We equip restaurant and hotel kitchens, and our customers want a countertop salamander grill to brown, glaze, melt and keep food warm with heat from above.
We would like to sell one under our own name and need a design for it.

1. Volume: 1,500 a year.
2. Size: at most 660 mm wide, 600 mm deep (the depth of the counter) and 600 mm high, over everything except the cord.
3. Mass: at most 60 kg, for two people to lift.
4. Food: it takes a GN 1/1 pan, 530 x 325 mm, weighing up to 8 kg filled. Cooks load it from the front and from both sides.
5. The gap between heat source and rack goes from 80 mm or less to 190 mm or more, with any setting between. One hand changes it during cooking, with at most 45 N, and it stays where it is left.
6. A cook leaning on it with 200 N must neither bend nor tip it.
7. Supply: 400/230 V, two phases, neutral and earth, fused at 16 A a phase. At least 3.5 kW in total. The left and right halves are set separately, from keeping warm to full heat, and show when they are on.
8. It catches 3 litres of fat and water. Whatever collects fat comes out without tools. The rest is wiped, not hosed.
9. Safety to IEC 60335-2-48, with at most 0.1 ohm to earth, including when it is left on full by mistake.
10. Cost: at most 600 euros in material and labour, and 50,000 euros in tooling.
11. The maker will be a medium-sized catering equipment firm. It has sheet metal, machining, welding and assembly shops, and regular suppliers of castings, plastics, rubber, glass, springs, plating, painting and electrical parts.

## Design

**What should move, the food or the heat?**

The gap has to change with one hand and at most 45 N. If the rack moves, its load varies by the 8 kg of a full pan, which is 78 N, and no fixed balance can cover that. A heater hood always weighs the same, so the hood moves and the food stays still.

The pan lies with its long side across. Turned the other way, its 530 mm and a 90 mm lift column would need 620 mm of a 600 mm counter. Posts at both ends would fit in the width but would block side loading. I therefore put one full-width column at the back and let the hood overhang the rack. The body comes out 600 mm wide, with a rack of 575 x 330.

The stroke is 140 mm. The rack's top is 199 mm above the bench and the underside of the heating tubes is at 410 with the hood up. The gap runs from 211 down to 71 mm.

**A balance that ignores the heat**

About 14 kg moves with the hood. Gas springs would be light and cheap, but their force follows absolute temperature. If the column warms from 20 to 75 °C, 137 N grows by 137 x (348/293 - 1) = 26 N, about as much as the friction I can allow for holding the hood. A counterweight does not drift, so I accept its 14 kg. It is a stock steel bar, 312 x 30 x 200, sawn and drilled. A casting would need a pattern and gain nothing.

Two 04B roller chains join hood and weight. Their sprockets are pinned to common shafts, so left and right move alike. Each chain carries about 68 N against a breaking load of 3 kN. The chains return under a second shaft, so a quick push cannot throw them slack.

The handle is 471 mm ahead of the guide rods. With plain bushes 235 mm apart, the carriage would jam once friction passed 235 / (2 x 471) = 0.25, which a dirty bush can reach. I use four grooved rollers on 608 ball bearings. The hood's centre of mass is roughly 190 mm ahead of the chains, so the overhang presses the lower front and upper rear rollers on the rods with 137 x 190 / 235 / 2 = 55 N each. Nothing needs preloading. Bronze keepers across the rod, set 0.3 mm off, touch only if the handle is jerked upward or the hood is pushed back hard.

All four rods are the same 15.875 mm ground and chromed bar, 455 long. With 200 N on the handle and the hood on its lower stop, each roller presses with about 245 N. The rod then sees 245 x 93 / 393 = 58 MPa. The carriage arms are 3 mm plate, 40 deep where they leave the column. There the hand and the hood make about 109 N·m, and 109,000 / (2 x 800) gives 68 MPa, before the notch effect of the 3 mm corner radius. A hand at the very end of the handle puts 167 of its 200 N on one arm. That side's rollers then press with about 370 N, its rod sees 88 MPa and its arm 104, still well under the 235 at which mild steel yields. The corner radius about doubles the arm's figure locally, to some 210, so only a small spot comes near yield and the arm does not bend.

To hold the hood I want steady friction and no latch, which would need a second movement. Two phenolic pads in the counterweight drag on its rods, behind the closed middle of the column where fat does not reach. Each spring presses with 24 N. At a friction of 0.35 the pads give 17 N, and the upper shaft's bushes add about 9 N. That makes some 26 N at the hand, and a screw behind each spring adjusts it.

**Four kilowatts in a hood that travels**

Four kilowatts on one phase would draw 17.4 A, over the 16 A fuse. Two 2,000 W elements, one a phase, draw 2000 / 230 = 8.7 A each and also give the separate halves.

For control I weigh thermostats against energy regulators. A thermostat needs its bulb in the hood and a capillary that flexes at every stroke. A regulator only varies the share of on-time, so nothing but wires crosses to the hood. The cook gets a heat scale and no degrees, which suits work done by eye. Each regulator switches both poles. A green lamp shows that its zone is on and an amber one that the regulator's contact is closed.

Five leads cross in one glass sleeve. They hang in a loop of 35 mm radius in a walled bay at the column's left, then pass the arm slot inside a steel duct that moves with the arm. The mains terminals have a roofed bay of their own on the right.

The elements hang in a stainless reflector under 12 mm of calcium silicate board. A thin shield over the board keeps whatever falls through the top vents off the terminals. Each zone has a 250 °C cut-out with manual reset.

**Fat, and drawing the tray**

The rack stands in a drip tray that slides in two channels on the deck. Inside, the tray is 578 x 341 x 23, or 4.5 litres level. Drawn past its balance it tips 1.5 degrees, hooks under the channel flanges and stops on two pins after about 235 mm. Held level, it passes the pins and comes out. Tipped, it still holds about 3.6 litres.

**Making 1,500 a year**

The tooling budget rules out press tools for a dozen large sheet parts. They are laser cut and folded with one inside radius per thickness. The column and the vented top cover go to the turret punch, which suits their repeated or formed features. The sheet near food or wet cloths is 304, mostly 1 mm, and the rack is chromed mild steel wire. The hidden bottom plate is galvanised steel and the lift's plate parts are zinc-plated mild steel, both for cost.

Only three parts earn moulds: the glass-filled nylon knob, the nitrile rubber foot and the phenolic handle with its brass inserts. Rollers, rods and shafts are turned. Chains, sprockets, bearings, bushes, regulators, lamps and cut-outs are bought in standard sizes, and the elements are bought bent to shape.

**Building it round the lift**

1. Stand the rods on the foot beam, thread on the weight and fit its brakes, then add the carriage and the head beam. Set the keepers and fit the chains.
2. Weld base to column, fit the electrical parts, and slide this housing over the lift from the front.
3. Slide the hood on the arms and bolt it. Wire it from below, then fit its lip frame and top cover.
4. Close the back and the bottom, and put in tray and rack.

**Check against the brief**

- Volume: the processes suit 1,500 a year and none needs press tools, but the shop hours for each grill are still to be worked out.
- Size: met. It is 600 wide, 543 deep over the cable gland and 533 high over the cover screws.
- Mass: estimated at 54.5 kg, to be weighed.
- Pan and access: met. The raised hood leaves about 185 mm above the rack, open on three sides. Eight kilograms is 7 N on each of 11 wires.
- Gap: met, 71 to 211 mm.
- Hand force and holding: to be tested. I expect 17 to 39 N over the likely range of friction.
- Leaning: arms and rods hold by the sums above; the handle's fixing, the hood, and the column with its joint to the base are to be tested with the same 200 N. Tipping is met. The hand tips with 200 x 113 mm = 23 N·m about the front feet. The grill's 535 N resists that if its centre is only 42 mm behind them, and the column and weight stand much further back.
- Electrical: met, 4 kW at 8.7 A a phase, two zones with lamps.
- Fat: met, 3.6 litres at the worst tilt; tray and rack come out by hand.
- Safety: missed, as plates put on the hood can bring it down on a cook's hands. The rest is to be tested. A metre of 1.5 mm² nickel earth lead is about 0.05 ohm.
- Cost and tooling: not costed, so both stay open. Parts, labour and the three moulds must be priced against the 600 and 50,000 euros before release.

The hood is no shelf: more than about 2.5 kg on top sends it down, and cooks do put plates there, so the hot hood would sink on to the hands of whoever is loading. Before release its top needs a guard on which neither plate nor pan will stand, with the counterweight matched to it, within the 67 mm of height and the 5.5 kg still free. A plain ridged roof does not settle it. Rising 67 mm over half the hood's depth of 375, it slopes by 20 degrees, and a pan stays on it once friction passes 67 / 187 = 0.36, as dry steel on steel can. What has to be worked out is a shape that sheds plates and pans within that height, or else a lift that carries them until the handle is gripped. The model does not have this guard yet, and its counterweight is still the one for the hood without it.

Some weak spots remain. Left fully down on full heat over a dry, empty tray, the cut-out's seat may come near 250 °C and trip, so this must be measured on the first sample. If it trips, the cut-out needs another seat or rating. The arm slots are open, so the grill must never be hosed.

design.py (build123d, millimetres) builds the pieces and their assembly, and ends with product, the parts list, where each made piece names the folder of its shop programs. Its other words: bodies: what moves as one, the first standing still; joins: how the copies of a body hold; joints: a tree, each at 0 in the pose drawn; holds_by: the pair that keeps a setting, or hand, or load; lifts_off: kept on by its weight, or free to be pulled out; stops: copies that meet at the end of a range; couples: gears, screws, belts and cables; cables: drawn only; order: each copy with the way it comes from, and how far; show: about six seconds of the product at work; comes_out: pulls right out; carries: the load of its use; yearly: how many are made in a year; spec: the ratings, loads, sizes and flows of such a product. Part 1 of 2:

FILE: design.py
"""Electric salamander, 4 kW in two zones, with a counterweighted lifting hood."""
from math import asin, atan2, cos, degrees, pi, radians, sin, tan

from build123d import *

# x is measured from the middle, y from the column's face, z from the bench.

SIDES, ROW = (-1, 1), (-1, 0, 1)
UP, DOWN, FRONT, BACK = Rot(0, 0, 0), Rot(0, 180, 0), Rot(90, 0, 0), Rot(-90, 0, 0)
OUT = {s: Rot(0, 90 * s, 0) for s in SIDES}
ON_FLOOR = (Align.CENTER, Align.CENTER, Align.MIN)
CUT = Mode.SUBTRACT

# Sheet and holes; every bend has an inside radius of one thickness
skin, gauge, plate, film = 1, 1.5, 3, 0.5
corner_gap = 0.2
clear_m4, clear_m5, clear_m6, clear_m8, clinch_m4, clinch_m5, clinch_m6 = 4.5, 5.5, 6.6, 9, 5.4, 6.4, 8.7

# Base
width, height = 600, 530
floor_z, deck_z, base_d, hem = 27, 150, 365, 18
base_h, base_y = deck_z - floor_z, -base_d / 2
base_window = (440, 78)
bottom_t, heel_w, heel_h, heel_hole = 2.5, 460, 22, 6.5  # it ties the column's foot to the base
foot_x, foot_ys, foot_h = 227, (-310, 55), floor_z - bottom_t
foot_top_d, foot_sole_d, foot_edge, foot_hollow_d, foot_web = 60, 50, 4, 34, 6
knob_x, knob_z, lamp_offset = 155, 88, 60
fascia_w, fascia_h, fascia_r, fascia_window_d, fascia_lamp_d = 598, 120, 1, 44, 11
skirt_d, skirt_rim, skirt_h, grip_d, knob_h, knob_wall, knob_gap = 70, 2.5, 8, 50, 24, 2.2, 1.5
full_on, scale_arc, scale_r, grip_mark = 315, (65, 270), 31.5, 165  # the dial: off at 0, a rising share of on-time along the arc, then full on
spindle_d, spindle_flat, spindle_l, control_pitch = 6, 4.6, 13, 28  # standard energy regulator spindle and fixing
control_size = (46, 46, 25)
adapter_af, adapter_l, adapter_bore, grub_z = 12, 18, 11, 5  # a set screw on the spindle's flat holds it, and it carries the knob
knob_well_d, knob_seat, knob_boss_d, knob_boss_z = 12, adapter_l + knob_wall, 17, 10
lamp_d, lamp_thread, lamp_l = 14, 10, 28

# Tray and rack
guide_x, guide_w, guide_lip, guide_h, guide_l = 260, 38, 10, 21, 355
runner_x, runner_w, runner_l, runner_play, lead_in = 276, 14, 335, 1.5, (6, 25)
# A hook at each runner's tail lies under the guide's return flange. Drawn past its balance, the tray tips 1.5 degrees,
# and the hook rises against the flange and catches on a pin; held level, it passes under the pin and comes out
hook_back, hook_l, hook_step, hook_rise, hook_spare, stop_x, stop_y, stop_l = 5, 15, 8, 3, 1, 289, 65, 6
tray_z, tray_h, pan_w, pan_d, tray_rim, tray_front, tray_skirt = 172, 24, 580, 343, 10, 22, 19
tray_y = -tray_rim - pan_d / 2
rack_w, rack_d, rack_z, rack_rod, rack_bend, rack_butt = 575, 330, 192, 6, 9, 0.1
wire_d, wires, weld_sink, bearer_x, bearer_span = 4, 11, 0.03, 273, 300  # the welds set the wires down about 0.5
wire_pitch, bearer_leg = (rack_d - rack_rod) / (wires + 1), rack_z - tray_z - skin

# Column
column_d, column_h = 89, height - floor_z
bay_x, bay_z, bay_h, bay_lap, back_lap = 236, 138, 220, (14, 170), 13  # a walled bay each side: the loom's loop left, the mains terminals right
slot_x, slot_w, slot_z, slot_top, slot_lip, slot_relief, slot_notch = 210, 20, 255, 503, 7, 3, 1.5
rib_x, rib_z, rib_lean, rib_w, rib_h, rib_r = 39, 238, 15, 6, 1.5, 1
rib_l = 200
back_vent, back_vents, back_vent_pitch, back_vent_rise = (80, 5), (4, 3), (110, 14), 185

stroke = 140
beam_l, beam_w, beam_h, beam_y = 460, column_d - skin, 23, (column_d + skin) / 2
foot_beam_z, head_beam_z, beam_screw_x, beam_screw_rise = floor_z + beam_h, 505, 200, 13.5
rod_d = 5 / 8 * 25.4  # ground inch bar: plated, it still runs free in the weight's 16 bushes when they are pressed in and warm
rod_l, rod_x, rod_y, rod_thread, rod_drill, rod_chamfer = head_beam_z - foot_beam_z, 218, 48, 16, 21, 1
pitch, teeth, chain_roller, chain_inside, chain_plate = 6, 18, 4, 2.8, (5, 0.9)  # ISO 606 chain 04B
pitch_r = pitch / 2 / sin(pi / teeth)
chain_x, centres = 164, 67 * pitch
mid_z = (foot_beam_z + head_beam_z) / 2
shaft_zs, shaft_drop = (mid_z - centres / 2, mid_z + centres / 2), (rod_l - centres) / 2
sprocket_d, tooth_w, tooth_lead, hub_d, sprocket_l, pin_d, pin_back = 36, 2.6, (3, 0.6), 20, 15.5, 3, 9
shaft_d, journal, journal_play = 12, 10, 0.05
bush_d, bush_l, bush_flange, bush_grip = 14, 8, (18, 2), 0.04  # s7 in a reamed H7 seat
lug_x, lug_w = chain_x - 17, 28
shaft_end, shoulder_x, pin_x = chain_x + 3, lug_x - bush_l - 1, chain_x + tooth_w / 2 - pin_back
anchor_t, anchor_h, anchor_foot, anchor_pins, anchor_screw_x, anchor_screw_pitch = 2.5, 36, 31, 5 * pitch, 21, 18
anchor_pin_d, weight_thread = 2, 10
anchor_slide, anchor_spread = 4, 12 * pitch  # the anchors' slots level the two chains and take up their slack
weight_l, weight_t, weight_h, weight_bore, weight_rod_x = 2 * (chain_x - 8), 30, 200, 18, 104  # 14 kg, against the 13.9 that move with the hood
liner_d, liner_l, liner_flange, liner_bore, liner_grip, liner_seat = 20, 14, (24, 2), 16.15, 0.08, 16  # the weight's rods take their spacing from it before their screws are tightened
weight_y, weight_z, cross_z = rod_y + pitch_r, shaft_zs[0] + 22.5 * pitch, shaft_zs[0] + 52.5 * pitch
cross_y, cross_h = rod_y - pitch_r - weight_t / 2 - anchor_t - plate, 80
buffer_d, buffer_h, buffer_y, buffer_stud = 20, 15, 22, 18
arm_top, arm_bottom = head_beam_z - buffer_h, foot_beam_z + buffer_h + stroke
arm_x, arm_back, arm_reach, arm_h = 205, 85, 280, 40
arm_in, arm_out = arm_x - plate / 2, arm_x + plate / 2
# The hood's overhang holds the lower front and upper rear rollers on the rods; their wide grooves take up 1.5 of error in the span
roller_d, roller_w, roller_root, roller_groove, roller_lip_d = 33, 14, 28, 10, 19
bearing_d, bearing_bore, bearing_ring, bearing_w, bearing_grip = 22, 8, 12.5, 7, 0.01  # shielded ball bearing 608, pressed against the roller's lip with retaining compound
roller_offset, roller_inset, axle_hole = (rod_d + roller_root) / 2, 25, 8.4
roller_zs = (arm_bottom + roller_inset, arm_top - roller_inset)
keeper_d, keeper_l, keeper_gap, keeper_slide = 14, 16, 0.3, 3  # a keeper faces each roller across the rod, and is set in its slot with a feeler
keeper_offset = (rod_d + keeper_d) / 2 + keeper_gap
spacer_d, spacer_wall, spacer_l = 12, 1.5, rod_x - bearing_w / 2 - arm_out
# The brakes lie in the weight and drag on its rods, behind the column's closed face, where no fat reaches
pad_d, pad_l, spring_d, spring_wire, spring_fitted, spring_free = 10, 12, 9.5, 1, 16, 26  # 24 N; the screw adds up to 9 N
pad_x, brake_bore, brake_thread, brake_screw_l = weight_rod_x + rod_d / 2, 10.2, 22, 16

# Hood
hood_d, hood_gap, shell_h, lip_h, lip_lap, lip_gap = 375, 5, 126, 18, 12, 0.6
hood_y, hood_z = -hood_gap - hood_d / 2, height - shell_h - lip_h
cover_w, cover_d, cover_screw_x, cover_screw_y, breather_w = 528, 315, 258, 148, 4
hood_window = (490, 265)
vent, vent_x, vents, vent_pitch = (100, 6), 169, 10, 26
handle_l, handle_h, handle_t, handle_reach, handle_r, handle_z = 276, 24, 13, 50, 260, 501
handle_crown, handle_edge, post, post_x = 40, 3.5, (44, 13), 105
handle_screw_x, insert_d, insert_l = 100, 9, 14
backer = (2 * arm_in, 50)  # it carries the handle across to the rails
label_x, label_z, label_side, label_r = 188, 488, 52, 3

reflector_w, reflector_d, reflector_y, reflector_top = 540, 300, hood_y - 10, 436
board_t, sleeve_d = 12, 10
shield_w, shield_d, shield_t, shield_z = 560, 344, 0.5, reflector_top + board_t  # it covers the board, and roofs the terminals behind the reflector
rail_l, rail_y, rail_h, rail_flange, rail_t = hood_d - 2 * skin - plate, hood_y + plate / 2, 58, 30, gauge
rail_z, rail_bolt_y, hanger_x, hanger_y = shield_z + shield_t, 70, 186, 110
element_x, element_z, element_d, element_pitch = 140, 414, 8, 44
element_front, element_back, terminal_l, terminal_thread = -108, 102, 24, 9
terminal_x, terminal_y = 2.5 * element_pitch, reflector_y + reflector_d / 2 - skin - hood_y
support_d, support_y, support_l, support_thread = 6, hood_y - 80, 556, 20  # two nuts hold one end, the other slides as it heats
cutout_x, cutout_y = 90, -30

inlet_x, inlet_z, grommet_d, grommet_bore = 272, 44, 18, 12
block_z, block_size, block_pitch, block_screw_x, block_foot = 96, (54, 24, 20), 16, 33, 4
hatch_z, hatch, hatch_window, hatch_screw_pitch = 114, (44, 108), (36, 80), 96
earth_zs, hood_earth, bond_z, eye_t, eye_reach, eye_h, fuse_zs, fuse_l = (141, 75), (-170, 430), 232, 0.8, 9, 9, (184, 209), 40
# A steel duct on the left arm takes the loom straight through the slot; its edges are rounded, and the loom's sleeve runs on past both ends
duct_w, duct_h, duct_wall, duct_r, duct_ys, duct_z = 10, 20, 1, 2, (-20, 14), 428
duct_x = -arm_out - duct_w / 2
# In its protection spring the loom hangs in one loop of R35 in the left bay
loom_d, sheath_d, loop_z, loom_r = 8, 10, 195, 18  # from the arm's clip it sweeps into the duct at loom_r, ahead of the rod
clip_ys, clip_z, clip_ring, clip_reach, pillar_y, pillar_z, pillar_l = (25, 59), 300, sheath_d / 2 + skin, 13, 27, 400, 40

hem_screw_x, bottom_screw_pitch, edge_screw_zs = width / 2 - 10, 160, (180, 370)
lip_screw_x, lip_screw_y = reflector_w / 2 + 11, 110


def at(x, y, z, way=UP):
    return Pos(x, y, z) * way


# Where the pieces stand
base_at, column_at = at(0, base_y, deck_z, DOWN), at(0, 0, floor_z)
bottom_at, back_at = at(0, 0, foot_h), at(0, column_d, floor_z + column_h / 2, BACK)
fascia_at = at(0, -base_d, knob_z, FRONT)
shell_at, cover_at, lip_at = at(0, hood_y, height, DOWN), at(0, hood_y, height), at(0, hood_y, hood_z)
reflector_at, board_at = at(0, reflector_y, reflector_top, DOWN), at(0, reflector_y, reflector_top)
shield_at = at(0, reflector_y + (shield_d - reflector_d) / 2, shield_z)
hood_front = hood_y - hood_d / 2
guides = [at(s * guide_x, base_y, deck_z, Rot(0, 0, 90 - 90 * s)) for s in SIDES]
bay_walls = [at(s * bay_x, skin, bay_z, UP if s > 0 else DOWN) for s in SIDES]
beams = [at(0, beam_y, foot_beam_z, DOWN), at(0, beam_y, head_beam_z)]
arms = [Plane.YZ.offset(s * arm_x).location * Pos(0, arm_top) for s in SIDES]
rails = [Plane((s * arm_in, rail_y, rail_z + rail_h / 2), (0, -s, 0), (-s, 0, 0)).location for s in SIDES]
cross_at, weight_at = at(0, cross_y + plate, cross_z, FRONT), at(0, weight_y, weight_z)
rods = [(s * x, y) for x, y in ((rod_x, rod_y), (weight_rod_x, weight_y)) for s in SIDES]
axles, keepers = ([(s, rod_y + k * offset, z) for s in SIDES for k, z in zip(SIDES, roller_zs)] for offset in (roller_offset, -keeper_offset))
liners = [at(x, y, weight_z + k * weight_h / 2, way) for k, way in zip(SIDES, (DOWN, UP)) for x, y in rods[2:]]
brakes = [at(s * pad_x, weight_y, weight_z, OUT[s]) for s in SIDES]
wheels = [(s, z) for z in shaft_zs for s in SIDES]
hood_anchors = [at(s * chain_x, rod_y - pitch_r, cross_z, UP if s > 0 else DOWN) for s in SIDES]
weight_anchors = [at(s * chain_x, weight_y, weight_z - k * anchor_spread / 2, UP if s > 0 else DOWN) * Rot(180, 0, 0) for k in SIDES for s in SIDES]
knobs = [at(s * knob_x, -base_d - knob_gap, knob_z, FRONT) for s in SIDES]
controls = [at(s * knob_x, -base_d + skin, knob_z, FRONT) for s in SIDES]
green_lamps, amber_lamps = ([at(s * knob_x + k * lamp_offset, -base_d - film, knob_z, FRONT) for s in SIDES] for k in SIDES)
feet = [at(s * foot_x, y, 0) for y in foot_ys for s in SIDES]
elements = [at(s * element_x, hood_y, element_z) for s in SIDES]
terminals = [p * at(k * terminal_x, terminal_y + skin, 0, BACK) for p in elements for k in SIDES]
support_at = at(0, support_y, element_z - (element_d + support_d) / 2, OUT[1])
cutouts = [at(s * cutout_x, cutout_y, shield_z, DOWN) for s in SIDES]
buffers = [at(s * arm_x, buffer_y, z, way) for z, way in ((foot_beam_z, UP), (head_beam_z, DOWN)) for s in SIDES]
block_at = Plane((inlet_x, skin, block_z), (0, 0, 1), (0, 1, 0)).location
gland_at, hatch_at, bond_at, *fuses = (at(inlet_x, column_d, z, BACK) for z in (inlet_z, hatch_z, bond_z, *fuse_zs))
grommets = [at(s * inlet_x, skin / 2, inlet_z, FRONT) for s in SIDES]
duct_at = at(duct_x, 0, duct_z)
earth_studs = [*[at(-s * inlet_x, 0, z, BACK * Rot(0, 0, 180)) for s, z in zip(SIDES, earth_zs)], at(hood_earth[0], -hood_gap, hood_earth[1], FRONT) * Rot(0, 0, -90)]
column_clips = [Plane((skin - width / 2, y, clip_z), (0, k, 0), (1, 0, 0)).location for k, y in zip(SIDES, clip_ys)]
pillar_at = Plane((-arm_out, pillar_y, pillar_z), (0, -1, 0), (-1, 0, 0)).location
arm_clip = pillar_at * Pos(0, 0, pillar_l)

# Where the screws stand: the face under the head
beam_xs, low_z, high_z = [k * beam_screw_x for k in ROW], foot_beam_z - beam_screw_rise, head_beam_z + beam_screw_rise
head_screws = [at(x, 0, high_z, FRONT) for x in beam_xs]
sill_screws = [at(x, -skin, low_z, FRONT) for x in beam_xs]
back_screws = [at(x, column_d + skin, high_z, BACK) for x in beam_xs]
heel_screws = [at(x, column_d + skin + bottom_t, low_z, BACK) for x in beam_xs]
edge_screws = [at(x, column_d + skin, z, BACK) for x in (-hem_screw_x, bay_x + (back_lap + 1) / 2) for z in edge_screw_zs]
hatch_screws = [hatch_at * Pos(0, k * hatch_screw_pitch / 2, skin) for k in SIDES]
bottom_screws = [at(s * hem_screw_x, base_y + k * bottom_screw_pitch, foot_h, DOWN) for s in SIDES for k in ROW]
control_screws = [p * Pos(k * control_pitch / 2, 0, skin) for p in controls for k in SIDES]
grub_screws = [p * at(0, spindle_flat - spindle_d / 2 + 4, grub_z, BACK) for p in knobs]
block_studs = [block_at * Pos(k * block_screw_x, 0, -skin) for k in SIDES]
stop_pins = [at(s * stop_x, base_y - stop_y, deck_z + guide_h, DOWN) for s in SIDES]
anchor_screws, weight_screws = ([p * at(-anchor_screw_x, -weight_t / 2 - seat, k * anchor_screw_pitch / 2, way) for p in places for k in SIDES]
                                for places, seat, way in ((hood_anchors, 0, BACK), (weight_anchors, anchor_t, FRONT)))
rod_screws = [at(x, y, z, way) for z, way in ((foot_beam_z - plate, DOWN), (head_beam_z + plate, UP)) for x, y in rods]
axle_screws = [at(s * (rod_x + bearing_w / 2), y, z, OUT[s]) for s, y, z in axles]
keeper_screws = [at(s * (arm_out + keeper_l), y, z, OUT[s]) for s, y, z in keepers]
arm_bolts = [at(s * arm_out, rail_y + k * rail_bolt_y, arm_top - arm_h / 2, OUT[s]) for s in SIDES for k in SIDES]
hanger_screws = [at(s * hanger_x, rail_y + k * hanger_y, reflector_top - skin, DOWN) for s in SIDES for k in SIDES]
lip_screws = [at(s * lip_screw_x, reflector_y + k * lip_screw_y, hood_z, DOWN) for s in SIDES for k in SIDES]
handle_screws = [at(s * handle_screw_x, hood_front + skin + plate, handle_z, BACK) for s in SIDES]
cover_screws = [cover_at * Pos(s * x, s * y, skin) for x, y in ((cover_screw_x, 0), (0, cover_screw_y)) for s in SIDES]


def sunk(places, depth, way=UP):
    """The same places, so much further along their axes."""
    return [p * at(0, 0, -depth, way) for p in places]


def holes(d, places, piece_at, deep=14):
    """Holes at these places of the product, in the piece that stands at piece_at."""
    with Locations(*[piece_at.inverse() * p for p in places]):
        Cylinder(d / 2, deep, mode=CUT)


def rounds(*steps, mode=Mode.ADD):
    """Cylinders along z: diameter, from, to."""
    for d, z0, z1 in steps:
        with Locations((0, 0, z0)):
            Cylinder(d / 2, z1 - z0, align=ON_FLOOR, mode=mode)


def slab(xs, ys, zs, mode=Mode.ADD):
    """A box between two values of x, of y and of z."""
    with Locations((sum(xs) / 2, sum(ys) / 2, sum(zs) / 2)):
        Box(*(abs(b - a) for a, b in (xs, ys, zs)), mode=mode)


def strip(plane, start, end, t, *line):
    """Sheet folded along a middle line in the plane, from start to end along its normal."""
    with BuildPart() as p:
        with BuildSketch(plane.offset(start)):
            with BuildLine():
                FilletPolyline(*line, radius=1.5 * t)
            trace(line_width=t)
        extrude(amount=end - start, dir=plane.z_dir)
    return p.part


def pan(w, d, h, t, rim=0):
    """A floor with four walls; the side walls may end in a rim, inward or (negative) outward. The corners' weld beads are left off"""
    x, y, m = (w - t) / 2, (d - t) / 2, t / 2
    side = [(x, m), (x, h - m), (w / 2 - rim, h - m)] if rim else [(x, m), (x, h)]
    with BuildPart() as p:
        add(strip(Plane.XZ, 2 * t - d / 2, d / 2 - 2 * t, t, *[(-u, v) for u, v in reversed(side)], *side))
        add(strip(Plane.YZ, 2 * t - w / 2, w / 2 - 2 * t, t, (-y, h), (-y, m), (y, m), (y, h)))
        for s in SIDES:
            slab((-w / 2, w / 2), (s * (y - m), s * (y + m)), (2 * t, h))
            slab((s * (x - m), s * (x + m)), (m + corner_gap - y, y - m - corner_gap), (2 * t, h - 2 * t * bool(rim)))
    return p.part


# Base
def make_base():
    with BuildPart() as p:
        add(pan(width, base_d, base_h, skin, hem))
        with Locations(at(0, base_d / 2, base_h / 2, BACK)):
            Box(*base_window, 2 * skin, mode=CUT)
        holes(clear_m5, sill_screws, base_at)
        holes(grommet_d + 6, grommets, base_at)
        holes(clinch_m5, bottom_screws, base_at)
        holes(clear_m4, control_screws, base_at)
        holes(spindle_d + 4, controls, base_at)
        holes(lamp_thread + 0.3, green_lamps + amber_lamps, base_at)
    return p.part


def make_bottom_plate():
    m = bottom_t / 2
    heel = column_d + skin + m
    with BuildPart() as p:
        slab((-width / 2, width / 2), (-base_d, heel - 3 * m), (0, bottom_t))
        add(strip(Plane.YZ, -heel_w / 2, heel_w / 2, bottom_t, (0, m), (heel, m), (heel, heel_h)))
        holes(clear_m8, [f * Pos(0, 0, foot_h) for f in feet], bottom_at)
        holes(clear_m6, bottom_screws, bottom_at)
        holes(heel_hole, heel_screws, bottom_at)
    return p.part


def make_foot():
    with BuildPart() as p:
        Cone(foot_sole_d / 2, foot_top_d / 2, foot_h, align=ON_FLOOR)
        fillet(p.edges().sort_by(Axis.Z)[0], foot_edge)
        Cone(foot_hollow_d / 2, foot_hollow_d / 2 - 1, foot_h - foot_web, align=ON_FLOOR, mode=CUT)
        rounds((clear_m8, 0, foot_h), mode=CUT)
    return p.part


def make_fascia():
    with BuildPart() as p:
        with BuildSketch():
            RectangleRounded(fascia_w, fascia_h, fascia_r)
        extrude(amount=film)
        holes(fascia_window_d, knobs, fascia_at)
        holes(fascia_lamp_d, green_lamps + amber_lamps, fascia_at)
    return p.part


def make_knob():
    skirt, grip, top, w = skirt_d / 2, grip_d / 2, grip_d / 2 - 1, knob_wall
    seat, well, boss = knob_seat, knob_well_d / 2, knob_boss_d / 2
    slope = atan2(skirt_h - skirt_rim, skirt - 0.2 - grip)
    with BuildPart() as p:
        with BuildSketch(Plane.XZ) as section:
            Polygon((skirt - w, 0), (skirt, 0), (skirt - 0.2, skirt_rim), (grip, skirt_h), (top, knob_h), (well + 0.2, knob_h), (well, seat), (0, seat),
                    (0, knob_boss_z), (boss, knob_boss_z), (boss + 0.2, knob_h - w), (top - w, knob_h - w),
                    (grip - w, skirt_h - 1.3), (skirt - w - 0.1, 1.2), align=None)
            fillet(section.vertices().filter_by(lambda v: abs(v.X - top) < 0.01), 2.5)
            fillet(section.vertices().filter_by(lambda v: v.X > 1 and round(v.Y, 2) in (skirt_h, seat, knob_h - w)), 0.8)
        revolve(axis=Axis.Z)
        with BuildSketch(Plane.XY.offset(knob_boss_z)):
            RegularPolygon(adapter_af / 2 + 0.15, 6, major_radius=False)
        extrude(amount=adapter_l - knob_boss_z, taper=0.6, mode=CUT)
        rounds((clear_m4, 0, seat), mode=CUT)
        for angle in (0, full_on):
            with Locations(Rot(0, 0, -angle) * at(0, (skirt - 0.2 + grip) / 2, (skirt_rim + skirt_h) / 2, Rot(-degrees(slope), 0, 0))):
                Box(1.2, 6, 0.6, mode=CUT)
        with Locations(Rot(0, 0, -grip_mark) * Pos(0, top - 4.5, knob_h)):
            Box(1.2, 3, 0.6, mode=CUT)
        with BuildSketch(Plane.XZ.rotated((0, 0, 90 - scale_arc[1]))):
            with Locations((scale_r, skirt_h - (scale_r - grip) * tan(slope))):
                Rectangle(1.2, 1.2)
        revolve(axis=Axis.Z, revolution_arc=scale_arc[1] - scale_arc[0], mode=CUT)
    return p.part


# Tray and rack
def make_guide():
    """A channel whose return flange steers the runner and keeps its hook down; it fits either side."""
    m, edge = gauge / 2, runner_x + gauge + runner_play - guide_x
    with BuildPart() as p:
        add(strip(Plane.XZ, -guide_l / 2, guide_l / 2, gauge, (m, guide_lip), (m, m), (guide_w - m, m), (guide_w - m, guide_h - m), (edge, guide_h - m)))
        with BuildSketch(Plane.XY.offset(guide_h - gauge)):
            Polygon((edge, guide_l / 2), (edge, guide_l / 2 - lead_in[1]), (edge + lead_in[0], guide_l / 2), align=None)
            with Locations((stop_x - guide_x, stop_y)):
                Circle(4 / 2)
            mirror(about=Plane.XZ)
        extrude(amount=gauge, mode=CUT)
    return p.part

def make_runner(side):
    m, tail, sole = gauge / 2, runner_l / 2, deck_z + gauge - tray_z
    flange = deck_z + guide_h - tray_z
    with BuildPart() as p:
        add(strip(Plane.XZ, -tail, tail, gauge, (side * m, sole), (side * m, -m), (-side * runner_w, -m)))
        add(strip(Plane.XY, sole + gauge, flange - gauge - hook_rise, gauge, (side * m, tail), (side * m, tail + hook_back), (side * hook_l, tail + hook_back)))
        slab((side * hook_step, side * hook_l), (tail, tail + 2 * hook_back), (flange - stop_l - hook_spare, flange - gauge), CUT)
        with BuildSketch(Plane.YZ):
            Polygon((tail, sole), (tail, sole + gauge), (tail - lead_in[0], sole), align=None)
        extrude(amount=gauge, both=True, mode=CUT)
    return p.part


def make_tray():
    m, y, top = skin / 2, pan_d / 2, tray_h - skin / 2
    nose = m - y - tray_front
    with BuildPart() as p:
        add(pan(pan_w, pan_d, tray_h, skin, -tray_rim))
        for s in SIDES:
            slab((-pan_w / 2, pan_w / 2), (s * (y - skin), s * y), (tray_h - 2 * skin, tray_h), CUT)
        add(strip(Plane.YZ, -pan_w / 2, pan_w / 2, skin, (m - y, tray_h / 2), (m - y, top), (-y - tray_rim, top)))
        add(strip(Plane.YZ, -pan_w / 2, pan_w / 2, skin, (y - m, tray_h / 2), (y - m, top), (y + tray_rim, top)))
        add(strip(Plane.YZ, -width / 2, width / 2, skin, (-y - skin, top), (nose, top), (nose, tray_h - tray_skirt)))
        slab((-width / 2, width / 2), (y + skin, y + tray_rim), (tray_h - skin, tray_h))
        for s in SIDES:
            slab((s * (pan_w / 2 + skin), s * width / 2), (corner_gap - y - skin, y + skin - corner_gap), (tray_h - skin, tray_h))
    return p.part


def make_rack_frame():
    x, y = (rack_w - rack_rod) / 2, (rack_d - rack_rod) / 2
    with BuildPart() as p:
        with BuildLine() as path:
            FilletPolyline((rack_butt, y), (x, y), (x, -y), (-x, -y), (-x, y), (-rack_butt, y), radius=rack_bend)  # the butt weld at the back is drawn as a gap
        with BuildSketch(Plane.YZ.offset(rack_butt)):
            with Locations((y, 0)):
                Circle(rack_rod / 2)
        sweep(path=path.wire())
    return p.part


def make_rack_bearer():
    y = bearer_span / 2
    with BuildPart() as p:
        with BuildLine(Plane.YZ) as path:
            FilletPolyline((-y, -bearer_leg), (-y, 0), (y, 0), (y, -bearer_leg), radius=rack_bend)
        with BuildSketch(Plane.XY.offset(-bearer_leg)):
            with Locations((0, -y)):
                Circle(rack_rod / 2)
        sweep(path=path.wire())
    return p.part


def make_rack_wire():
    with BuildPart() as p:
        Cylinder(wire_d / 2, rack_w)
        chamfer(p.edges().filter_by(GeomType.CIRCLE), 0.5)
    return p.part


# Column
ribs = [Plane((s * rib_x, 0, rib_z - floor_z), (s * sin(radians(rib_lean)), 0, cos(radians(rib_lean))), (0, -1, 0)).location * Pos(rib_l / 2, 0)
        for s in SIDES]


def make_column():
    m, x, y, h = skin / 2, (width - skin) / 2, column_d - skin / 2, column_h
    z0, z1, root = slot_z - floor_z, slot_top - floor_z, slot_w / 2 + 2 * skin
    with BuildPart() as p:
        add(strip(Plane.XY, 0, h - 2 * skin, skin, (hem - width / 2, y), (-x, y), (-x, m), (x, m), (x, y), (bay_x, y)))
        add(strip(Plane.YZ, 2 * skin - width / 2, width / 2 - 2 * skin, skin, (m, h / 2), (m, h - m), (column_d, h - m)))
        slab((-width / 2, width / 2), (2 * skin, column_d), (h - skin, h))
        # Slots for the arms, their edges folded in, with a relief at each end
        for c in (-slot_x, slot_x):
            slab((c - root, c + root), (0, skin), (z0, z1), CUT)
            for z in (z0, z1 - slot_relief):
                slab((c - root - slot_notch, c + root + slot_notch), (0, skin), (z, z + slot_relief), CUT)
            for k in SIDES:
                edge = c + k * (slot_w + skin) / 2
                add(strip(Plane.XY, z0 + slot_relief, z1 - slot_relief, skin, (edge + 5 * k, m), (edge, m), (edge, slot_lip)))
        for rib in ribs:
            for drop, mode in ((0, Mode.ADD), (skin, CUT)):
                with BuildSketch(Plane(rib).offset(-drop)):
                    RectangleRounded(rib_l + 2 * rib_h, rib_w + 2 * rib_h, rib_r + rib_h)
                extrude(amount=rib_h, taper=45, mode=mode)
        holes(clear_m6, head_screws + sill_screws, column_at)
        # The wide flange on the right carries the mains inlet, so that the back panel comes off free
        with Locations(column_at.inverse() * hatch_at):
            Box(*hatch_window, 2 * skin, mode=CUT)
        holes(20.4, [gland_at], column_at)
        holes(12.5, fuses, column_at)
        holes(clinch_m4, edge_screws + hatch_screws, column_at)
        holes(grommet_d, grommets, column_at)
        holes(4, block_studs, column_at)
        holes(5, [*earth_studs[:2], bond_at, *column_clips], column_at)
    return p.part


def make_bay_wall():
    """Upright it roofs the terminals; upside down it is the trough for the loom's loop."""
    m, deep, top = skin / 2, column_d - 2.5 * skin, (bay_h - skin) / 2
    with BuildPart() as p:
        add(strip(Plane.XZ, -deep, -2 * skin, skin, (m, -bay_h / 2), (m, top), (width / 2 - 2 * skin - bay_x, top)))
        add(strip(Plane.XY, -bay_lap[1] / 2, bay_lap[1] / 2, skin, (m - bay_lap[0], m), (m, m), (m, deep)))
    return p.part


def make_hatch():
    with BuildPart() as p:
        with BuildSketch():
            RectangleRounded(*hatch, 3)
        extrude(amount=skin)
        holes(clear_m4, hatch_screws, hatch_at)
    return p.part


def make_back_panel():
    short = width / 2 - bay_x - back_lap
    with BuildPart() as p:
        with BuildSketch():
            with Locations((-short / 2, 0)):
                RectangleRounded(width - short, column_h - 2 * bottom_t, 2)
            with GridLocations(0, 2 * back_vent_rise, 1, 2), GridLocations(*back_vent_pitch, *back_vents):
                SlotOverall(*back_vent, mode=CUT)
        extrude(amount=skin)
        holes(clear_m6, back_screws + heel_screws, back_at)
        holes(clear_m5, edge_screws, back_at)
    return p.part


# Lift
def make_beam():
    m, y, lug_y = plate / 2, (beam_w - plate) / 2, rod_y - beam_y
    root, lug_l = lug_x - 2 * plate, shaft_drop + lug_w / 2
    with BuildPart() as p:
        add(strip(Plane.YZ, -beam_l / 2, beam_l / 2, plate, (-y, beam_h), (-y, m), (y, m), (y, beam_h - 1)))
        # Two lugs, cut out of the web and folded the other way, carry the shaft
        for s in SIDES:
            slab((s * (root - 2), s * (root + lug_l + 8)), (lug_y - lug_w / 2 - plate, lug_y + lug_w / 2 + plate), (0, plate), CUT)
            add(strip(Plane.XZ, -lug_y - lug_w / 2, -lug_y + lug_w / 2, plate, (s * (root - 5), m), (s * (lug_x - m), m), (s * (lug_x - m), -lug_l)))
        holes(bush_d, [at(s * lug_x, rod_y, shaft_zs[1], OUT[s]) for s in SIDES], beams[1])
        holes(clear_m8, rod_screws[4:], beams[1])
        holes(clear_m6, buffers[2:], beams[1])
        holes(clinch_m5, head_screws + back_screws, beams[1])
    return p.part


def make_rod():
    with BuildPart() as p:
        Cylinder(rod_d / 2, rod_l)
        chamfer(p.edges().filter_by(GeomType.CIRCLE), rod_chamfer)
        with Locations(at(0, 0, rod_l / 2), at(0, 0, -rod_l / 2, DOWN)):
            Hole(8 / 2, rod_thread)
            Hole(6.8 / 2, rod_drill)
    return p.part


def make_shaft():
    with BuildPart() as p:
        Cylinder((journal - journal_play) / 2, 2 * shaft_end)
        chamfer(p.edges().filter_by(GeomType.CIRCLE), 0.5)
        Cylinder(shaft_d / 2, 2 * shoulder_x)
        with Locations(*[at(0, 0, s * pin_x, FRONT) for s in SIDES]):
            Hole(pin_d / 2)
    return p.part


def make_anchor():
    """The chain is pinned to its blade: both lengths to the hood's anchor, one to each of the weight's two."""
    y = -(weight_t + anchor_t) / 2
    with BuildPart() as p:
        add(strip(Plane.XY, -anchor_h / 2, anchor_h / 2, anchor_t, (-anchor_foot, y), (0, y), (0, 3.5)))
        with BuildSketch(Plane.XZ.offset(-y)):
            with Locations((-anchor_screw_x, 0)), GridLocations(0, anchor_screw_pitch, 1, 2):
                SlotCenterToCenter(anchor_slide, clear_m5, rotation=90)
        extrude(amount=anchor_t, both=True, mode=CUT)
        with Locations(*[at(0, 0, k * anchor_pins / 2, OUT[1]) for k in SIDES]):
            Hole(anchor_pin_d / 2)
    return p.part


def make_weight():
    with BuildPart() as p:
        Box(weight_l, weight_t, weight_h)
        with GridLocations(2 * weight_rod_x, 0, 2, 1):
            Hole(weight_bore / 2)
        with Locations(*[weight_at.inverse() * p for p in sunk(liners, liner_seat, DOWN)]):
            rounds((liner_d, -liner_seat, 0), mode=CUT)
            Cone(liner_d / 2, weight_bore / 2, 0.6, align=ON_FLOOR, mode=CUT)
        with Locations(*[at(s * weight_l / 2, 0, 0, OUT[s]) for s in SIDES]):
            Hole(12 / 2, brake_thread)
            Hole(brake_bore / 2, weight_l / 2 - weight_rod_x)
        holes(5, sunk(weight_screws, anchor_t), weight_at, 2 * weight_thread)
        holes(4.2, sunk(weight_screws, anchor_t), weight_at, 2 * (weight_thread + 3))
    return p.part


def make_arm():
    bottom = arm_bottom - arm_top
    with BuildPart() as p:
        with BuildSketch() as outline:
            Polygon((-arm_reach, 0), (-arm_reach, -arm_h), (cross_y, -arm_h), (cross_y, bottom), (arm_back, bottom), (arm_back, 0), align=None)
            fillet(outline.vertices(), 3)
            with Locations((cross_y, cross_z - arm_top)):
                Rectangle(2 * plate, cross_h + 0.4, mode=CUT)
            with Locations(*[(y, z - arm_top) for s, y, z in keepers[2:]]):
                SlotCenterToCenter(keeper_slide, axle_hole, mode=CUT)
        extrude(amount=plate / 2, both=True)
        holes(axle_hole, axle_screws[2:], arms[1], 50)
        holes(clear_m6, arm_bolts[2:], arms[1])
        holes(clear_m5, [pillar_at], arms[0])
    return p.part


def make_duct():
    with BuildPart() as p:
        with BuildSketch(Plane.XZ.offset(-duct_ys[1])):
            RectangleRounded(duct_w, duct_h, duct_r)
            RectangleRounded(duct_w - 2 * duct_wall, duct_h - 2 * duct_wall, duct_r - duct_wall, mode=CUT)
        extrude(amount=duct_ys[1] - duct_ys[0])
    return p.part


def make_cross_plate():
    with BuildPart() as p:
        Box(2 * arm_out, cross_h, plate, align=ON_FLOOR)
        holes(clinch_m5, anchor_screws, cross_at)
    return p.part


def make_roller():
    with BuildPart() as p:
        Cylinder(roller_d / 2, roller_w)
        chamfer(p.edges().filter_by(GeomType.CIRCLE), 0.3)
        Torus(roller_root / 2 + roller_groove, roller_groove, mode=CUT)
        rounds((roller_lip_d, -roller_w / 2, 0), (bearing_d - bearing_grip, -bearing_w / 2, roller_w / 2), mode=CUT)
        chamfer(p.edges().filter_by(GeomType.CIRCLE).group_by(Axis.Z)[-1].sort_by(SortBy.RADIUS)[0], 0.5)
    return p.part


def make_spacer():
    with BuildPart() as p:
        rounds((spacer_d, 0, spacer_l))
        Hole(spacer_d / 2 - spacer_wall)
    return p.part


def make_brake_pad():
    with BuildPart() as p:
        rounds((pad_d, 0, pad_l))
    return p.part


def make_brake_spring():
    with BuildPart() as p:
        rounds((spring_d, 0, spring_fitted))
        Hole(spring_d / 2 - spring_wire)
    return p.part


# Hood
def make_shell():
    with BuildPart() as p:
        add(pan(width, hood_d, shell_h, skin))
        with BuildSketch():
            RectangleRounded(*hood_window, 5)
            with GridLocations(cover_w + breather_w, 0, 2, 1):
                SlotOverall(cover_d, breather_w, rotation=90)
        extrude(amount=skin, mode=CUT)
        with Locations(*[shell_at.inverse() * at(s * arm_x, -hood_gap, arm_top - arm_h / 2) for s in SIDES]):
            Box(plate + 2, 2 * skin, arm_h + 4, mode=CUT)
        with Locations(shell_at.inverse() * at(duct_x, -hood_gap, duct_z)):
            Box(duct_w + 4, 2 * skin, duct_h + 4, mode=CUT)
        holes(clinch_m4, cover_screws, shell_at)
        holes(clear_m6, handle_screws, shell_at)
        holes(5, earth_studs[2:], shell_at)
    return p.part


def make_lip_frame():
    inset = 2 * (skin + lip_gap)
    with BuildPart() as p:
        add(pan(width - inset, hood_d - inset, lip_h + lip_lap, skin))
        with BuildSketch():
            with Locations((0, reflector_y - hood_y)):
                RectangleRounded(reflector_w - 2 * skin, reflector_d - 2 * skin, 3)
        extrude(amount=skin, mode=CUT)
        holes(clear_m5, lip_screws, lip_at)
    return p.part


def make_cover():
    with BuildPart() as p:
        with BuildSketch():
            Rectangle(cover_w, cover_d)
            with GridLocations(2 * vent_x, vent_pitch, 2, vents):
                SlotOverall(*vent, mode=CUT)
        extrude(amount=skin)
        holes(clear_m4, cover_screws, cover_at)
    return p.part


def make_rail():
    with BuildPart() as p:
        add(pan(rail_l, rail_h, rail_flange, rail_t))
        holes(clinch_m6, arm_bolts[2:], rails[1])
        holes(clinch_m5, sunk(hanger_screws[2:], skin + board_t + shield_t), rails[1])
    return p.part


def make_reflector():
    with BuildPart() as p:
        add(pan(reflector_w, reflector_d, reflector_top - hood_z - skin, skin, -hem))
        holes(clear_m6, hanger_screws, reflector_at)
        holes(clear_m6, [support_at], reflector_at, width)
        holes(12.5, terminals, reflector_at)
        holes(clinch_m4, lip_screws, reflector_at)
    return p.part


def make_shield():
    with BuildPart() as p:
        with BuildSketch():
            RectangleRounded(shield_w, shield_d, 5)
        extrude(amount=shield_t)
        holes(clear_m6, sunk(hanger_screws, skin + board_t), shield_at)
        holes(clear_m4, cutouts, shield_at)
    return p.part


def make_support_rod():
    with BuildPart() as p:
        Cylinder(support_d / 2, support_l)
    return p.part


def make_handle():
    """A bow along x that stands out to -y on two posts; the section is a barrel, which gives the draft."""
    r = handle_r - handle_t / 2
    centre, half = handle_r - handle_reach, degrees(asin((handle_l - handle_h) / 2 / r))
    with BuildSketch() as section:
        Rectangle(handle_t + 1, handle_h)
        for k in SIDES:
            with Locations((k * (handle_crown - handle_t / 2), 0)):
                Circle(handle_crown, mode=Mode.INTERSECT)
        fillet(section.vertices().filter_by(lambda v: abs(v.Y) > 1), handle_edge)
    with BuildPart() as tip:
        with BuildSketch(Plane.YZ):
            add(section.sketch)
            split(bisect_by=Plane.XZ)
        revolve(axis=Axis.Y, revolution_arc=180)
    with BuildPart() as p:
        with BuildSketch(Plane.YZ.rotated((0, 0, -half))):
            with Locations((-r, 0)):
                add(section.sketch)
        revolve(axis=Axis.Z, revolution_arc=2 * half)
        for s in SIDES:
            with Locations(Rot(0, 0, s * half) * at(0, -r, 0, DOWN if s > 0 else UP)):
                add(tip.part)
    with BuildPart() as posts:
        with BuildSketch(Plane.XZ.offset(centre)):
            with GridLocations(2 * post_x, 0, 2, 1):
                SlotOverall(*post)
            with GridLocations(2 * handle_screw_x, 0, 2, 1):
                Circle(insert_d)
        extrude(amount=handle_reach)
        Cylinder(r, handle_h, mode=Mode.INTERSECT)
    with BuildPart() as whole:
        with Locations((0, centre)):
            add([p.part, posts.part])
        with Locations(*[at(s * handle_screw_x, 0, 0, BACK) for s in SIDES]):
            Hole(insert_d / 2, insert_l)
    return whole.part


def make_backer():
    with BuildPart() as p:
        with BuildSketch():
            RectangleRounded(*backer, 3)
            with GridLocations(2 * handle_screw_x, 0, 2, 1):
                Circle(clear_m6 / 2, mode=CUT)
        extrude(amount=plate)
    return p.part


def make_label():
    with BuildPart() as p:
        with BuildSketch() as outline:
            RegularPolygon(label_side / 3 ** 0.5, 3, rotation=90)
            fillet(outline.vertices(), label_r)
        extrude(amount=film)
    return p.part


# Bought units
def make_chain():
    """An upper length of 57 pitches and a lower one of 73, pinned to the anchors and drawn as one loop"""
    high, thick = chain_plate
    steps = [k * pitch - centres / 2 for k in range(1, centres // pitch)]
    gaps = ((-1, cross_z, anchor_pins), (1, weight_z, anchor_pins + anchor_spread))
    runs = [(u, s * pitch_r, abs(u + mid_z - z) - gap / 2) for s, z, gap in gaps for u in steps]
    with BuildPart() as p:
        with BuildSketch():
            with Locations(*[(u, v) for u, v, off in runs if off > 1]):
                Circle(chain_roller / 2)
            with Locations(*[(u, v) for u, v, off in runs if abs(off) < 1]):
                Circle(1.85 / 2)
            for s in SIDES:
                with Locations((s * centres / 2, 0)), PolarLocations(pitch_r, teeth // 2 + 1, -90 * s, 180, endpoint=True):
                    Circle(chain_roller / 2)
        extrude(amount=chain_inside / 2, both=True)
        with BuildSketch(Plane.XY.offset(chain_inside / 2), Plane.XY.offset(-chain_inside / 2 - thick)):
            SlotCenterToCenter(centres, 2 * pitch_r + high)
            SlotCenterToCenter(centres, 2 * pitch_r - high, mode=CUT)
        extrude(amount=thick)
    return p.part

def make_sprocket():
    seat, flank, r, half = chain_roller / 2 + 0.05, radians(23), sprocket_d / 2, tooth_w / 2
    u, v = -seat * sin(flank), seat * cos(flank)
    with BuildPart() as p:
        with BuildSketch(Plane.XZ):
            Polygon((0, -half), (r - tooth_lead[0], -half), (r, tooth_lead[1] - half), (r, half - tooth_lead[1]), (r - tooth_lead[0], half), (0, half), align=None)
        revolve(axis=Axis.Z)
        with BuildSketch():
            with PolarLocations(pitch_r, teeth, start_angle=90):
                Circle(seat)
                Polygon((u, v), (u, -v), (u + 2.3, -v - 2.3 * tan(flank)), (u + 2.3, v + 2.3 * tan(flank)), align=None)
        extrude(amount=half, both=True, mode=CUT)
        rounds((hub_d, half - sprocket_l, 0))
        Hole(journal / 2)
        with Locations(at(0, 0, half - pin_back, FRONT)):
            Hole(pin_d / 2)
    return p.part


def make_element():
    """Six legs of sheathed tube; both cold ends run back to M12 bulkhead fittings with M4 studs, whose terminal nuts are left off"""
    xs, r = [(k - 2.5) * element_pitch for k in range(6)], element_pitch / 2
    with BuildPart() as p:
        with BuildLine() as path:
            for x in xs:
                Line((x, element_front), (x, terminal_y if x in (xs[0], xs[-1]) else element_back))
            for k, x in enumerate(xs[:-1]):
                y, bulge = (element_back, r) if k % 2 else (element_front, -r)
                ThreePointArc((x, y), (x + r, y + bulge), (x + 2 * r, y))
        with BuildSketch(Plane(at(xs[0], terminal_y, 0, BACK))):
            Circle(element_d / 2)
        sweep(path=path.wire())
        with Locations(*[at(k * terminal_x, terminal_y, 0, BACK) for k in SIDES]):
            rounds((18, -3, 0), (12, 0, terminal_thread), (9, terminal_thread, terminal_thread + 5), (4, terminal_thread + 5, terminal_l))
    return p.part


control_tabs = {"live": (-14, 12), "pilot": (0, 12), "neutral": (14, 12), "load": (-14, -12), "return": (14, -12)}


def make_regulator():
    w, h, d = control_size
    with BuildPart() as p:
        slab((-w / 2, w / 2), (-h / 2, h / 2), (-d, 0))
        rounds((spindle_d + 0.1, -10, 0), mode=CUT)
        with GridLocations(control_pitch, 0, 2, 1):
            Hole(2, 8)
        with Locations(*[(x, y, -d - 4) for x, y in control_tabs.values()]):
            Box(6.3, 0.8, 8)
    return p.part


def make_spindle():
    with BuildPart() as p:
        rounds((spindle_d, -10, spindle_l))
        slab((-3, 3), (spindle_flat - spindle_d / 2, 3), (3, spindle_l), CUT)
    return p.part


def make_adapter():
    with BuildPart() as p:
        add(hexagon(adapter_af, adapter_l, bore=4))
        rounds((spindle_d + 0.04, 0, adapter_bore), mode=CUT)
        with Locations(at(0, 0, grub_z, BACK)):
            rounds((4, 0, adapter_af), mode=CUT)
    return p.part


def make_lamp():
    with BuildPart() as p:
        rounds((lamp_d, 0, 2), (9, 2, 5), (lamp_thread, -12, 0), (9, -lamp_l, -12))
        fillet(p.edges().sort_by(Axis.Z)[-1], 2.5)
        with Locations((0, 0, -lamp_l - 3.5)), GridLocations(5, 0, 2, 1):
            Box(0.8, 4.8, 7)
    return p.part


def make_cutout():
    with BuildPart() as p:
        rounds((4, -6, 0), (18, 0, 16), (4, 16, 21))
        with Locations((0, 0, 20)), GridLocations(12, 0, 2, 1):
            Box(0.8, 6.3, 8)
    return p.part


def make_fuse_holder():
    with BuildPart() as p:
        rounds((17, 0, 3), (13, 3, 10), (12, -12, 0), (11, -fuse_l, -12))
        with Locations((0, 0, 10)):
            Box(1.2, 13, 3, mode=CUT)
        with Locations((0, 0, -fuse_l - 4)), GridLocations(7, 0, 2, 1):
            Box(0.8, 6.3, 8)
    return p.part


def make_earth_lug():
    with BuildPart() as p:
        rounds((10, 0, eye_t))
        slab((-2, 2), (0, eye_reach), (0, eye_t))
        Hole(5.3 / 2)
        with Locations((0, eye_reach)):
            rounds((4.5, 0, eye_h))
    return p.part


def make_block():
    with BuildPart() as p:
        Box(*block_size, align=ON_FLOOR)
        Box(2 * block_screw_x + 12, block_size[1], block_foot, align=ON_FLOOR)
        with GridLocations(2 * block_screw_x, 0, 2, 1):
            Hole(clear_m4 / 2)
        with Locations((0, 0, block_size[2])), GridLocations(block_pitch, 12, 3, 2):
            Hole(3, 4)
    return p.part


def make_board():
    """Bought cut and drilled to this shape, as the shop works no mineral board"""
    with BuildPart() as p:
        Box(reflector_w - 4, reflector_d, board_t, align=ON_FLOOR)
        holes(sleeve_d + 2, hanger_screws, board_at, 40)
    return p.part


def make_grommet(d, bore):
    with BuildPart() as p:
        rounds((d, -skin, skin), (d + 2, -2.5, -skin / 2), (d + 4, skin / 2, 2.5))
        chamfer(p.edges().sort_by(Axis.Z)[0], 1.5)
        Hole(bore / 2)
    return p.part


def make_clip():
    with BuildPart() as p:
        slab((-6, clip_reach), (-5, 5), (0, skin))
        with Locations(at(clip_reach, 0, clip_ring, FRONT)):
            Cylinder(clip_ring, 10)
            Hole(clip_ring - skin)
        Hole(clear_m5 / 2)
    return p.part


def turned(*steps, bore=0, socket=None):
    """A round standard part."""
    with BuildPart() as p:
        rounds(*steps)
        if bore:
            Hole(bore / 2)
        if socket:
            rounds(socket, mode=CUT)
    return p.part


def hexagon(across, high, *steps, bore=0):
    """A nut, a bolt or a gland."""
    with BuildPart() as p:
        with BuildSketch():
            RegularPolygon(across / 2, 6, major_radius=False)
        extrude(amount=high)
        rounds(*steps)
        if bore:
            Hole(bore / 2)
    return p.part


def screw(d, length, head, high):
    """A screw with a round head and a recess."""
    with BuildPart() as p:
        rounds((head, 0, high), (d, -length, 0))
        fillet(p.edges().sort_by(Axis.Z)[-1], high / 2)
        rounds((0.6 * d, high / 2, high), mode=CUT)
    return p.part


def copies(piece, places):
    return [p * piece for p in places]


if __name__ == "__main__":
    m4, m5, lamp = screw(4, 6, 7.6, 2.2), screw(5, 10, 9.5, 2.75), make_lamp()
    m8_bolt, m8_nut, m10_nut = hexagon(13, 5.3, (8, -16, 0)), hexagon(13, 6.8, (12.2, 6.8, 9.2), bore=8), hexagon(16, 5, bore=10)
    clinch, small_clinch = turned((8.7, 0, 2), (clinch_m5, -0.9, 0), bore=5), turned((7.9, 0, 2), (clinch_m4, -0.9, 0), bore=4)
    m4_nut, m5_nut, m12_nut, stud = hexagon(7, 3.2, bore=4), hexagon(8, 4.7, bore=5), hexagon(18, 6, bore=12), turned((5, 0, 10))
    bearing_seats, keeper_seats = sunk(axle_screws, bearing_w), sunk(keeper_screws, keeper_l)
    beam_faces = sunk(sill_screws, 2 * skin) + sunk(heel_screws, skin + bottom_t) + sunk(head_screws + back_screws, skin)
    assembly = Compound(children=[
        base_at * make_base(),  # Base-1
        bottom_at * make_bottom_plate(),  # Bottom plate-1
        fascia_at * make_fascia(),  # Fascia-1
        *copies(make_foot(), feet),  # Foot
        *copies(make_knob(), knobs),  # Knob
        *copies(make_guide(), guides),  # Tray guide
        at(0, tray_y, tray_z) * make_tray(),  # Tray-1
        at(-runner_x, tray_y, tray_z) * make_runner(-1),  # Left tray runner-1
        at(runner_x, tray_y, tray_z) * make_runner(1),  # Right tray runner-1
        at(0, tray_y, rack_z) * make_rack_frame(),  # Rack frame-1
        *copies(make_rack_bearer(), [at(k * bearer_x, tray_y, rack_z) for k in ROW]),  # Rack bearer
        *copies(make_rack_wire(), [at(0, tray_y + (k - wires // 2) * wire_pitch, rack_z + (rack_rod + wire_d) / 2 - weld_sink, OUT[1]) for k in range(wires)]),  # Rack wire
        column_at * make_column(),  # Column-1
        *copies(make_bay_wall(), bay_walls),  # Bay wall
        hatch_at * make_hatch(),  # Terminal hatch-1
        back_at * make_back_panel(),  # Back panel-1
        *copies(make_beam(), beams),  # Beam
        *copies(make_rod(), [at(x, y, mid_z) for x, y in rods]),  # Guide rod
        *copies(make_shaft(), [at(0, rod_y, z, OUT[1]) for z in shaft_zs]),  # Shaft
        *copies(make_sprocket(), [at(s * chain_x, rod_y, z, OUT[s]) for s, z in wheels]),  # Sprocket
        *copies(make_anchor(), hood_anchors + weight_anchors),  # Chain anchor
        weight_at * make_weight(),  # Counterweight-1
        *copies(make_arm(), arms),  # Arm
        cross_at * make_cross_plate(),  # Cross plate-1
        duct_at * make_duct(),  # Loom duct-1
        *copies(make_roller(), sunk(axle_screws, bearing_w / 2)),  # Roller
        *copies(make_spacer(), sunk(bearing_seats, spacer_l)),  # Spacer
        *copies(make_brake_pad(), brakes),  # Brake pad
        *copies(make_brake_spring(), sunk(brakes, -pad_l)),  # Brake spring
        shell_at * make_shell(),  # Hood shell-1
        lip_at * make_lip_frame(),  # Lip frame-1
        cover_at * make_cover(),  # Top cover-1
        *copies(make_rail(), rails),  # Hood rail
        reflector_at * make_reflector(),  # Reflector-1
        shield_at * make_shield(),  # Drip shield-1
        support_at * make_support_rod(),  # Support rod-1
        at(0, hood_front, handle_z) * make_handle(),  # Handle-1
        at(0, hood_front + skin, handle_z, BACK) * make_backer(),  # Handle backer-1
        at(label_x, hood_front, label_z, FRONT) * make_label(),  # Warning label-1
        *copies(make_chain(), [at(s * chain_x, rod_y, mid_z, OUT[-1]) for s in SIDES]),  # Chain
        *copies(turned((bush_d + bush_grip, -bush_l, 0), (bush_flange[0], 0, bush_flange[1]), bore=journal), [at(s * lug_x, rod_y, z, OUT[s]) for s, z in wheels]),  # Bush
        *copies(turned((liner_d + liner_grip, -liner_l, 0), (liner_flange[0], 0, liner_flange[1]), bore=liner_bore), liners),  # Weight bush
        *copies(turned((keeper_d, 0, keeper_l), bore=8.05), keeper_seats),  # Keeper
        *copies(turned((pin_d, -hub_d / 2, hub_d / 2)), [at(s * pin_x, rod_y, z, FRONT) for s, z in wheels]),  # Spring pin
        *copies(turned((bearing_ring, 0, bearing_w), bore=bearing_bore), bearing_seats),  # Bearing inner ring
        *copies(turned((bearing_d, 0, bearing_w), bore=bearing_ring + 0.1), bearing_seats),  # Bearing outer ring
        *copies(turned((buffer_d, 0, buffer_h), (6, -buffer_stud, 0)), buffers),  # Buffer
        *copies(hexagon(10, 6, bore=6), sunk(buffers, plate, DOWN)),  # Buffer nut
        *copies(make_element(), elements),  # Heating element
        board_at * make_board(),  # Insulation board-1
        *copies(turned((sleeve_d, -board_t, 0), bore=5.3), sunk(hanger_screws, skin)),  # Reflector sleeve
        *copies(make_regulator(), controls),  # Energy regulator
        *copies(make_spindle(), controls),  # Regulator spindle
        *copies(make_adapter(), knobs),  # Knob hub
        *copies(make_cutout(), cutouts),  # Thermal cut-out
        *copies(lamp, green_lamps),  # Power lamp
        *copies(lamp, amber_lamps),  # Heat lamp
        *copies(make_fuse_holder(), fuses),  # Fuse holder
        *copies(m12_nut, sunk(fuses, skin, DOWN)),  # Fuse nut
        block_at * make_block(),  # Terminal block-1
        gland_at * hexagon(24, 5, (20, -9, 0), (22, 5, 24), bore=10),  # Cable gland-1
        *copies(make_grommet(grommet_d, grommet_bore), grommets),  # Grommet
        *copies(make_clip(), [arm_clip, *column_clips]),  # Cable clip
        pillar_at * hexagon(8, pillar_l, bore=5),  # Clip pillar-1
        *copies(turned((insert_d, -insert_l, 0), socket=(6, 1 - insert_l, 0)), sunk(handle_screws, plate + skin)),  # Handle insert
        *copies(stud, earth_studs),  # Earth stud
        *copies(turned((10, 0, 1), bore=5.3), sunk(earth_studs, -skin)),  # Earth washer
        *copies(make_earth_lug(), sunk(earth_studs, -skin - 1)),  # Earth lug
        *copies(m5_nut, sunk(earth_studs, -skin - 1 - eye_t)),  # Earth nut
        bond_at * Pos(0, 0, -skin) * stud,  # Equipotential stud-1
        bond_at * m5_nut,  # Equipotential nut-1
        *copies(turned((4, 0, stop_l)), stop_pins),  # Tray stop pin
        *copies(m5, head_screws + sill_screws),  # Column screw
        *copies(m5, back_screws + heel_screws),  # Back screw
        *copies(m5, anchor_screws + weight_screws),  # Anchor screw
        *copies(clinch, sunk(anchor_screws, anchor_t + plate, DOWN)),  # Anchor nut
        *copies(m5, sunk([arm_clip], -skin) + sunk([pillar_at], plate, DOWN)),  # Clip screw
        *copies(stud, sunk(column_clips, skin)),  # Clip stud
        *copies(m5_nut, sunk(column_clips, -skin)),  # Clip nut
        *copies(clinch, sunk(beam_faces, plate, DOWN)),  # Beam nut
        *copies(screw(5, 20, 9.5, 2.75), hanger_screws),  # Reflector screw
        *copies(clinch, sunk(hanger_screws, skin + board_t + shield_t + rail_t, DOWN)),  # Rail nut
        *copies(m4, cover_screws),  # Cover screw
        *copies(small_clinch, sunk(cover_screws, 2 * skin, DOWN)),  # Cover nut
        *copies(m4, lip_screws),  # Lip screw
        *copies(small_clinch, sunk(lip_screws, 2 * skin, DOWN)),  # Lip nut
        *copies(m4, edge_screws + hatch_screws),  # Edge screw
        *copies(small_clinch, sunk(edge_screws + hatch_screws, 2 * skin, DOWN)),  # Edge nut
        *copies(m5, bottom_screws),  # Bottom screw
        *copies(clinch, sunk(bottom_screws, bottom_t + skin, DOWN)),  # Base nut
        *copies(turned((4, 0, 10)), block_studs),  # Block stud
        *copies(m4_nut, sunk(block_studs, -skin - block_foot)),  # Block nut
        *copies(m8_bolt, rod_screws),  # Rod screw
        *copies(turned((13, 0, 8), (8, -30, 0), socket=(6, 4, 8)), axle_screws + keeper_screws),  # Axle screw
        *copies(m8_nut, sunk(bearing_seats, spacer_l + plate, DOWN) + sunk(keeper_seats, plate, DOWN)),  # Axle nut
        *copies(turned((12, -brake_screw_l, 0), socket=(6, -6, 0)), sunk(brakes, -pad_l - spring_fitted - brake_screw_l)),  # Brake screw
        *copies(hexagon(10, 4, (6, -16, 0)), arm_bolts),  # Arm bolt
        *copies(turned((11, 0, 4), (clinch_m6, -0.9, 0), bore=6), sunk(arm_bolts, plate + rail_t, DOWN)),  # Arm nut
        *copies(hexagon(10, 4, (6, -16, 0)), handle_screws),  # Handle screw
        *copies(hexagon(10, 5.2, bore=6), sunk([support_at], reflector_w / 2 - skin) + sunk([support_at], reflector_w / 2, DOWN)),  # Support nut
        *copies(m12_nut, terminals),  # Element nut
        *copies(m10_nut, sunk(green_lamps + amber_lamps, film + skin, DOWN)),  # Lamp nut
        *copies(m4_nut, sunk(cutouts, shield_t, DOWN)),  # Cut-out nut
        gland_at * at(0, 0, -skin, DOWN) * hexagon(24, 5, bore=20),  # Gland nut-1
        *copies(m4, control_screws),  # Regulator screw
        *copies(turned((4, -4, 0), socket=(2, -2, 0)), grub_screws),  # Hub set screw
        *copies(turned((9, 0, 0.8), bore=4.3), sunk(knobs, -knob_seat)),  # Knob washer
        *copies(screw(4, 8, 8, 3.1), sunk(knobs, -knob_seat - 0.8)),  # Knob screw
        *copies(turned((24, 0, 2), bore=8.4), sunk(feet, foot_web - foot_h, DOWN)),  # Foot washer
        *copies(hexagon(13, 5.3, (8, -20, 0)), sunk(feet, foot_web + 2 - foot_h, DOWN)),  # Foot screw
        *copies(m8_nut, sunk(feet, -floor_z)),  # Foot nut
    ])


def made(folder, material="stainless steel 304", finish="stainless steel", **more):
    return {"folder": folder, "material": material, "finish": finish, **more}
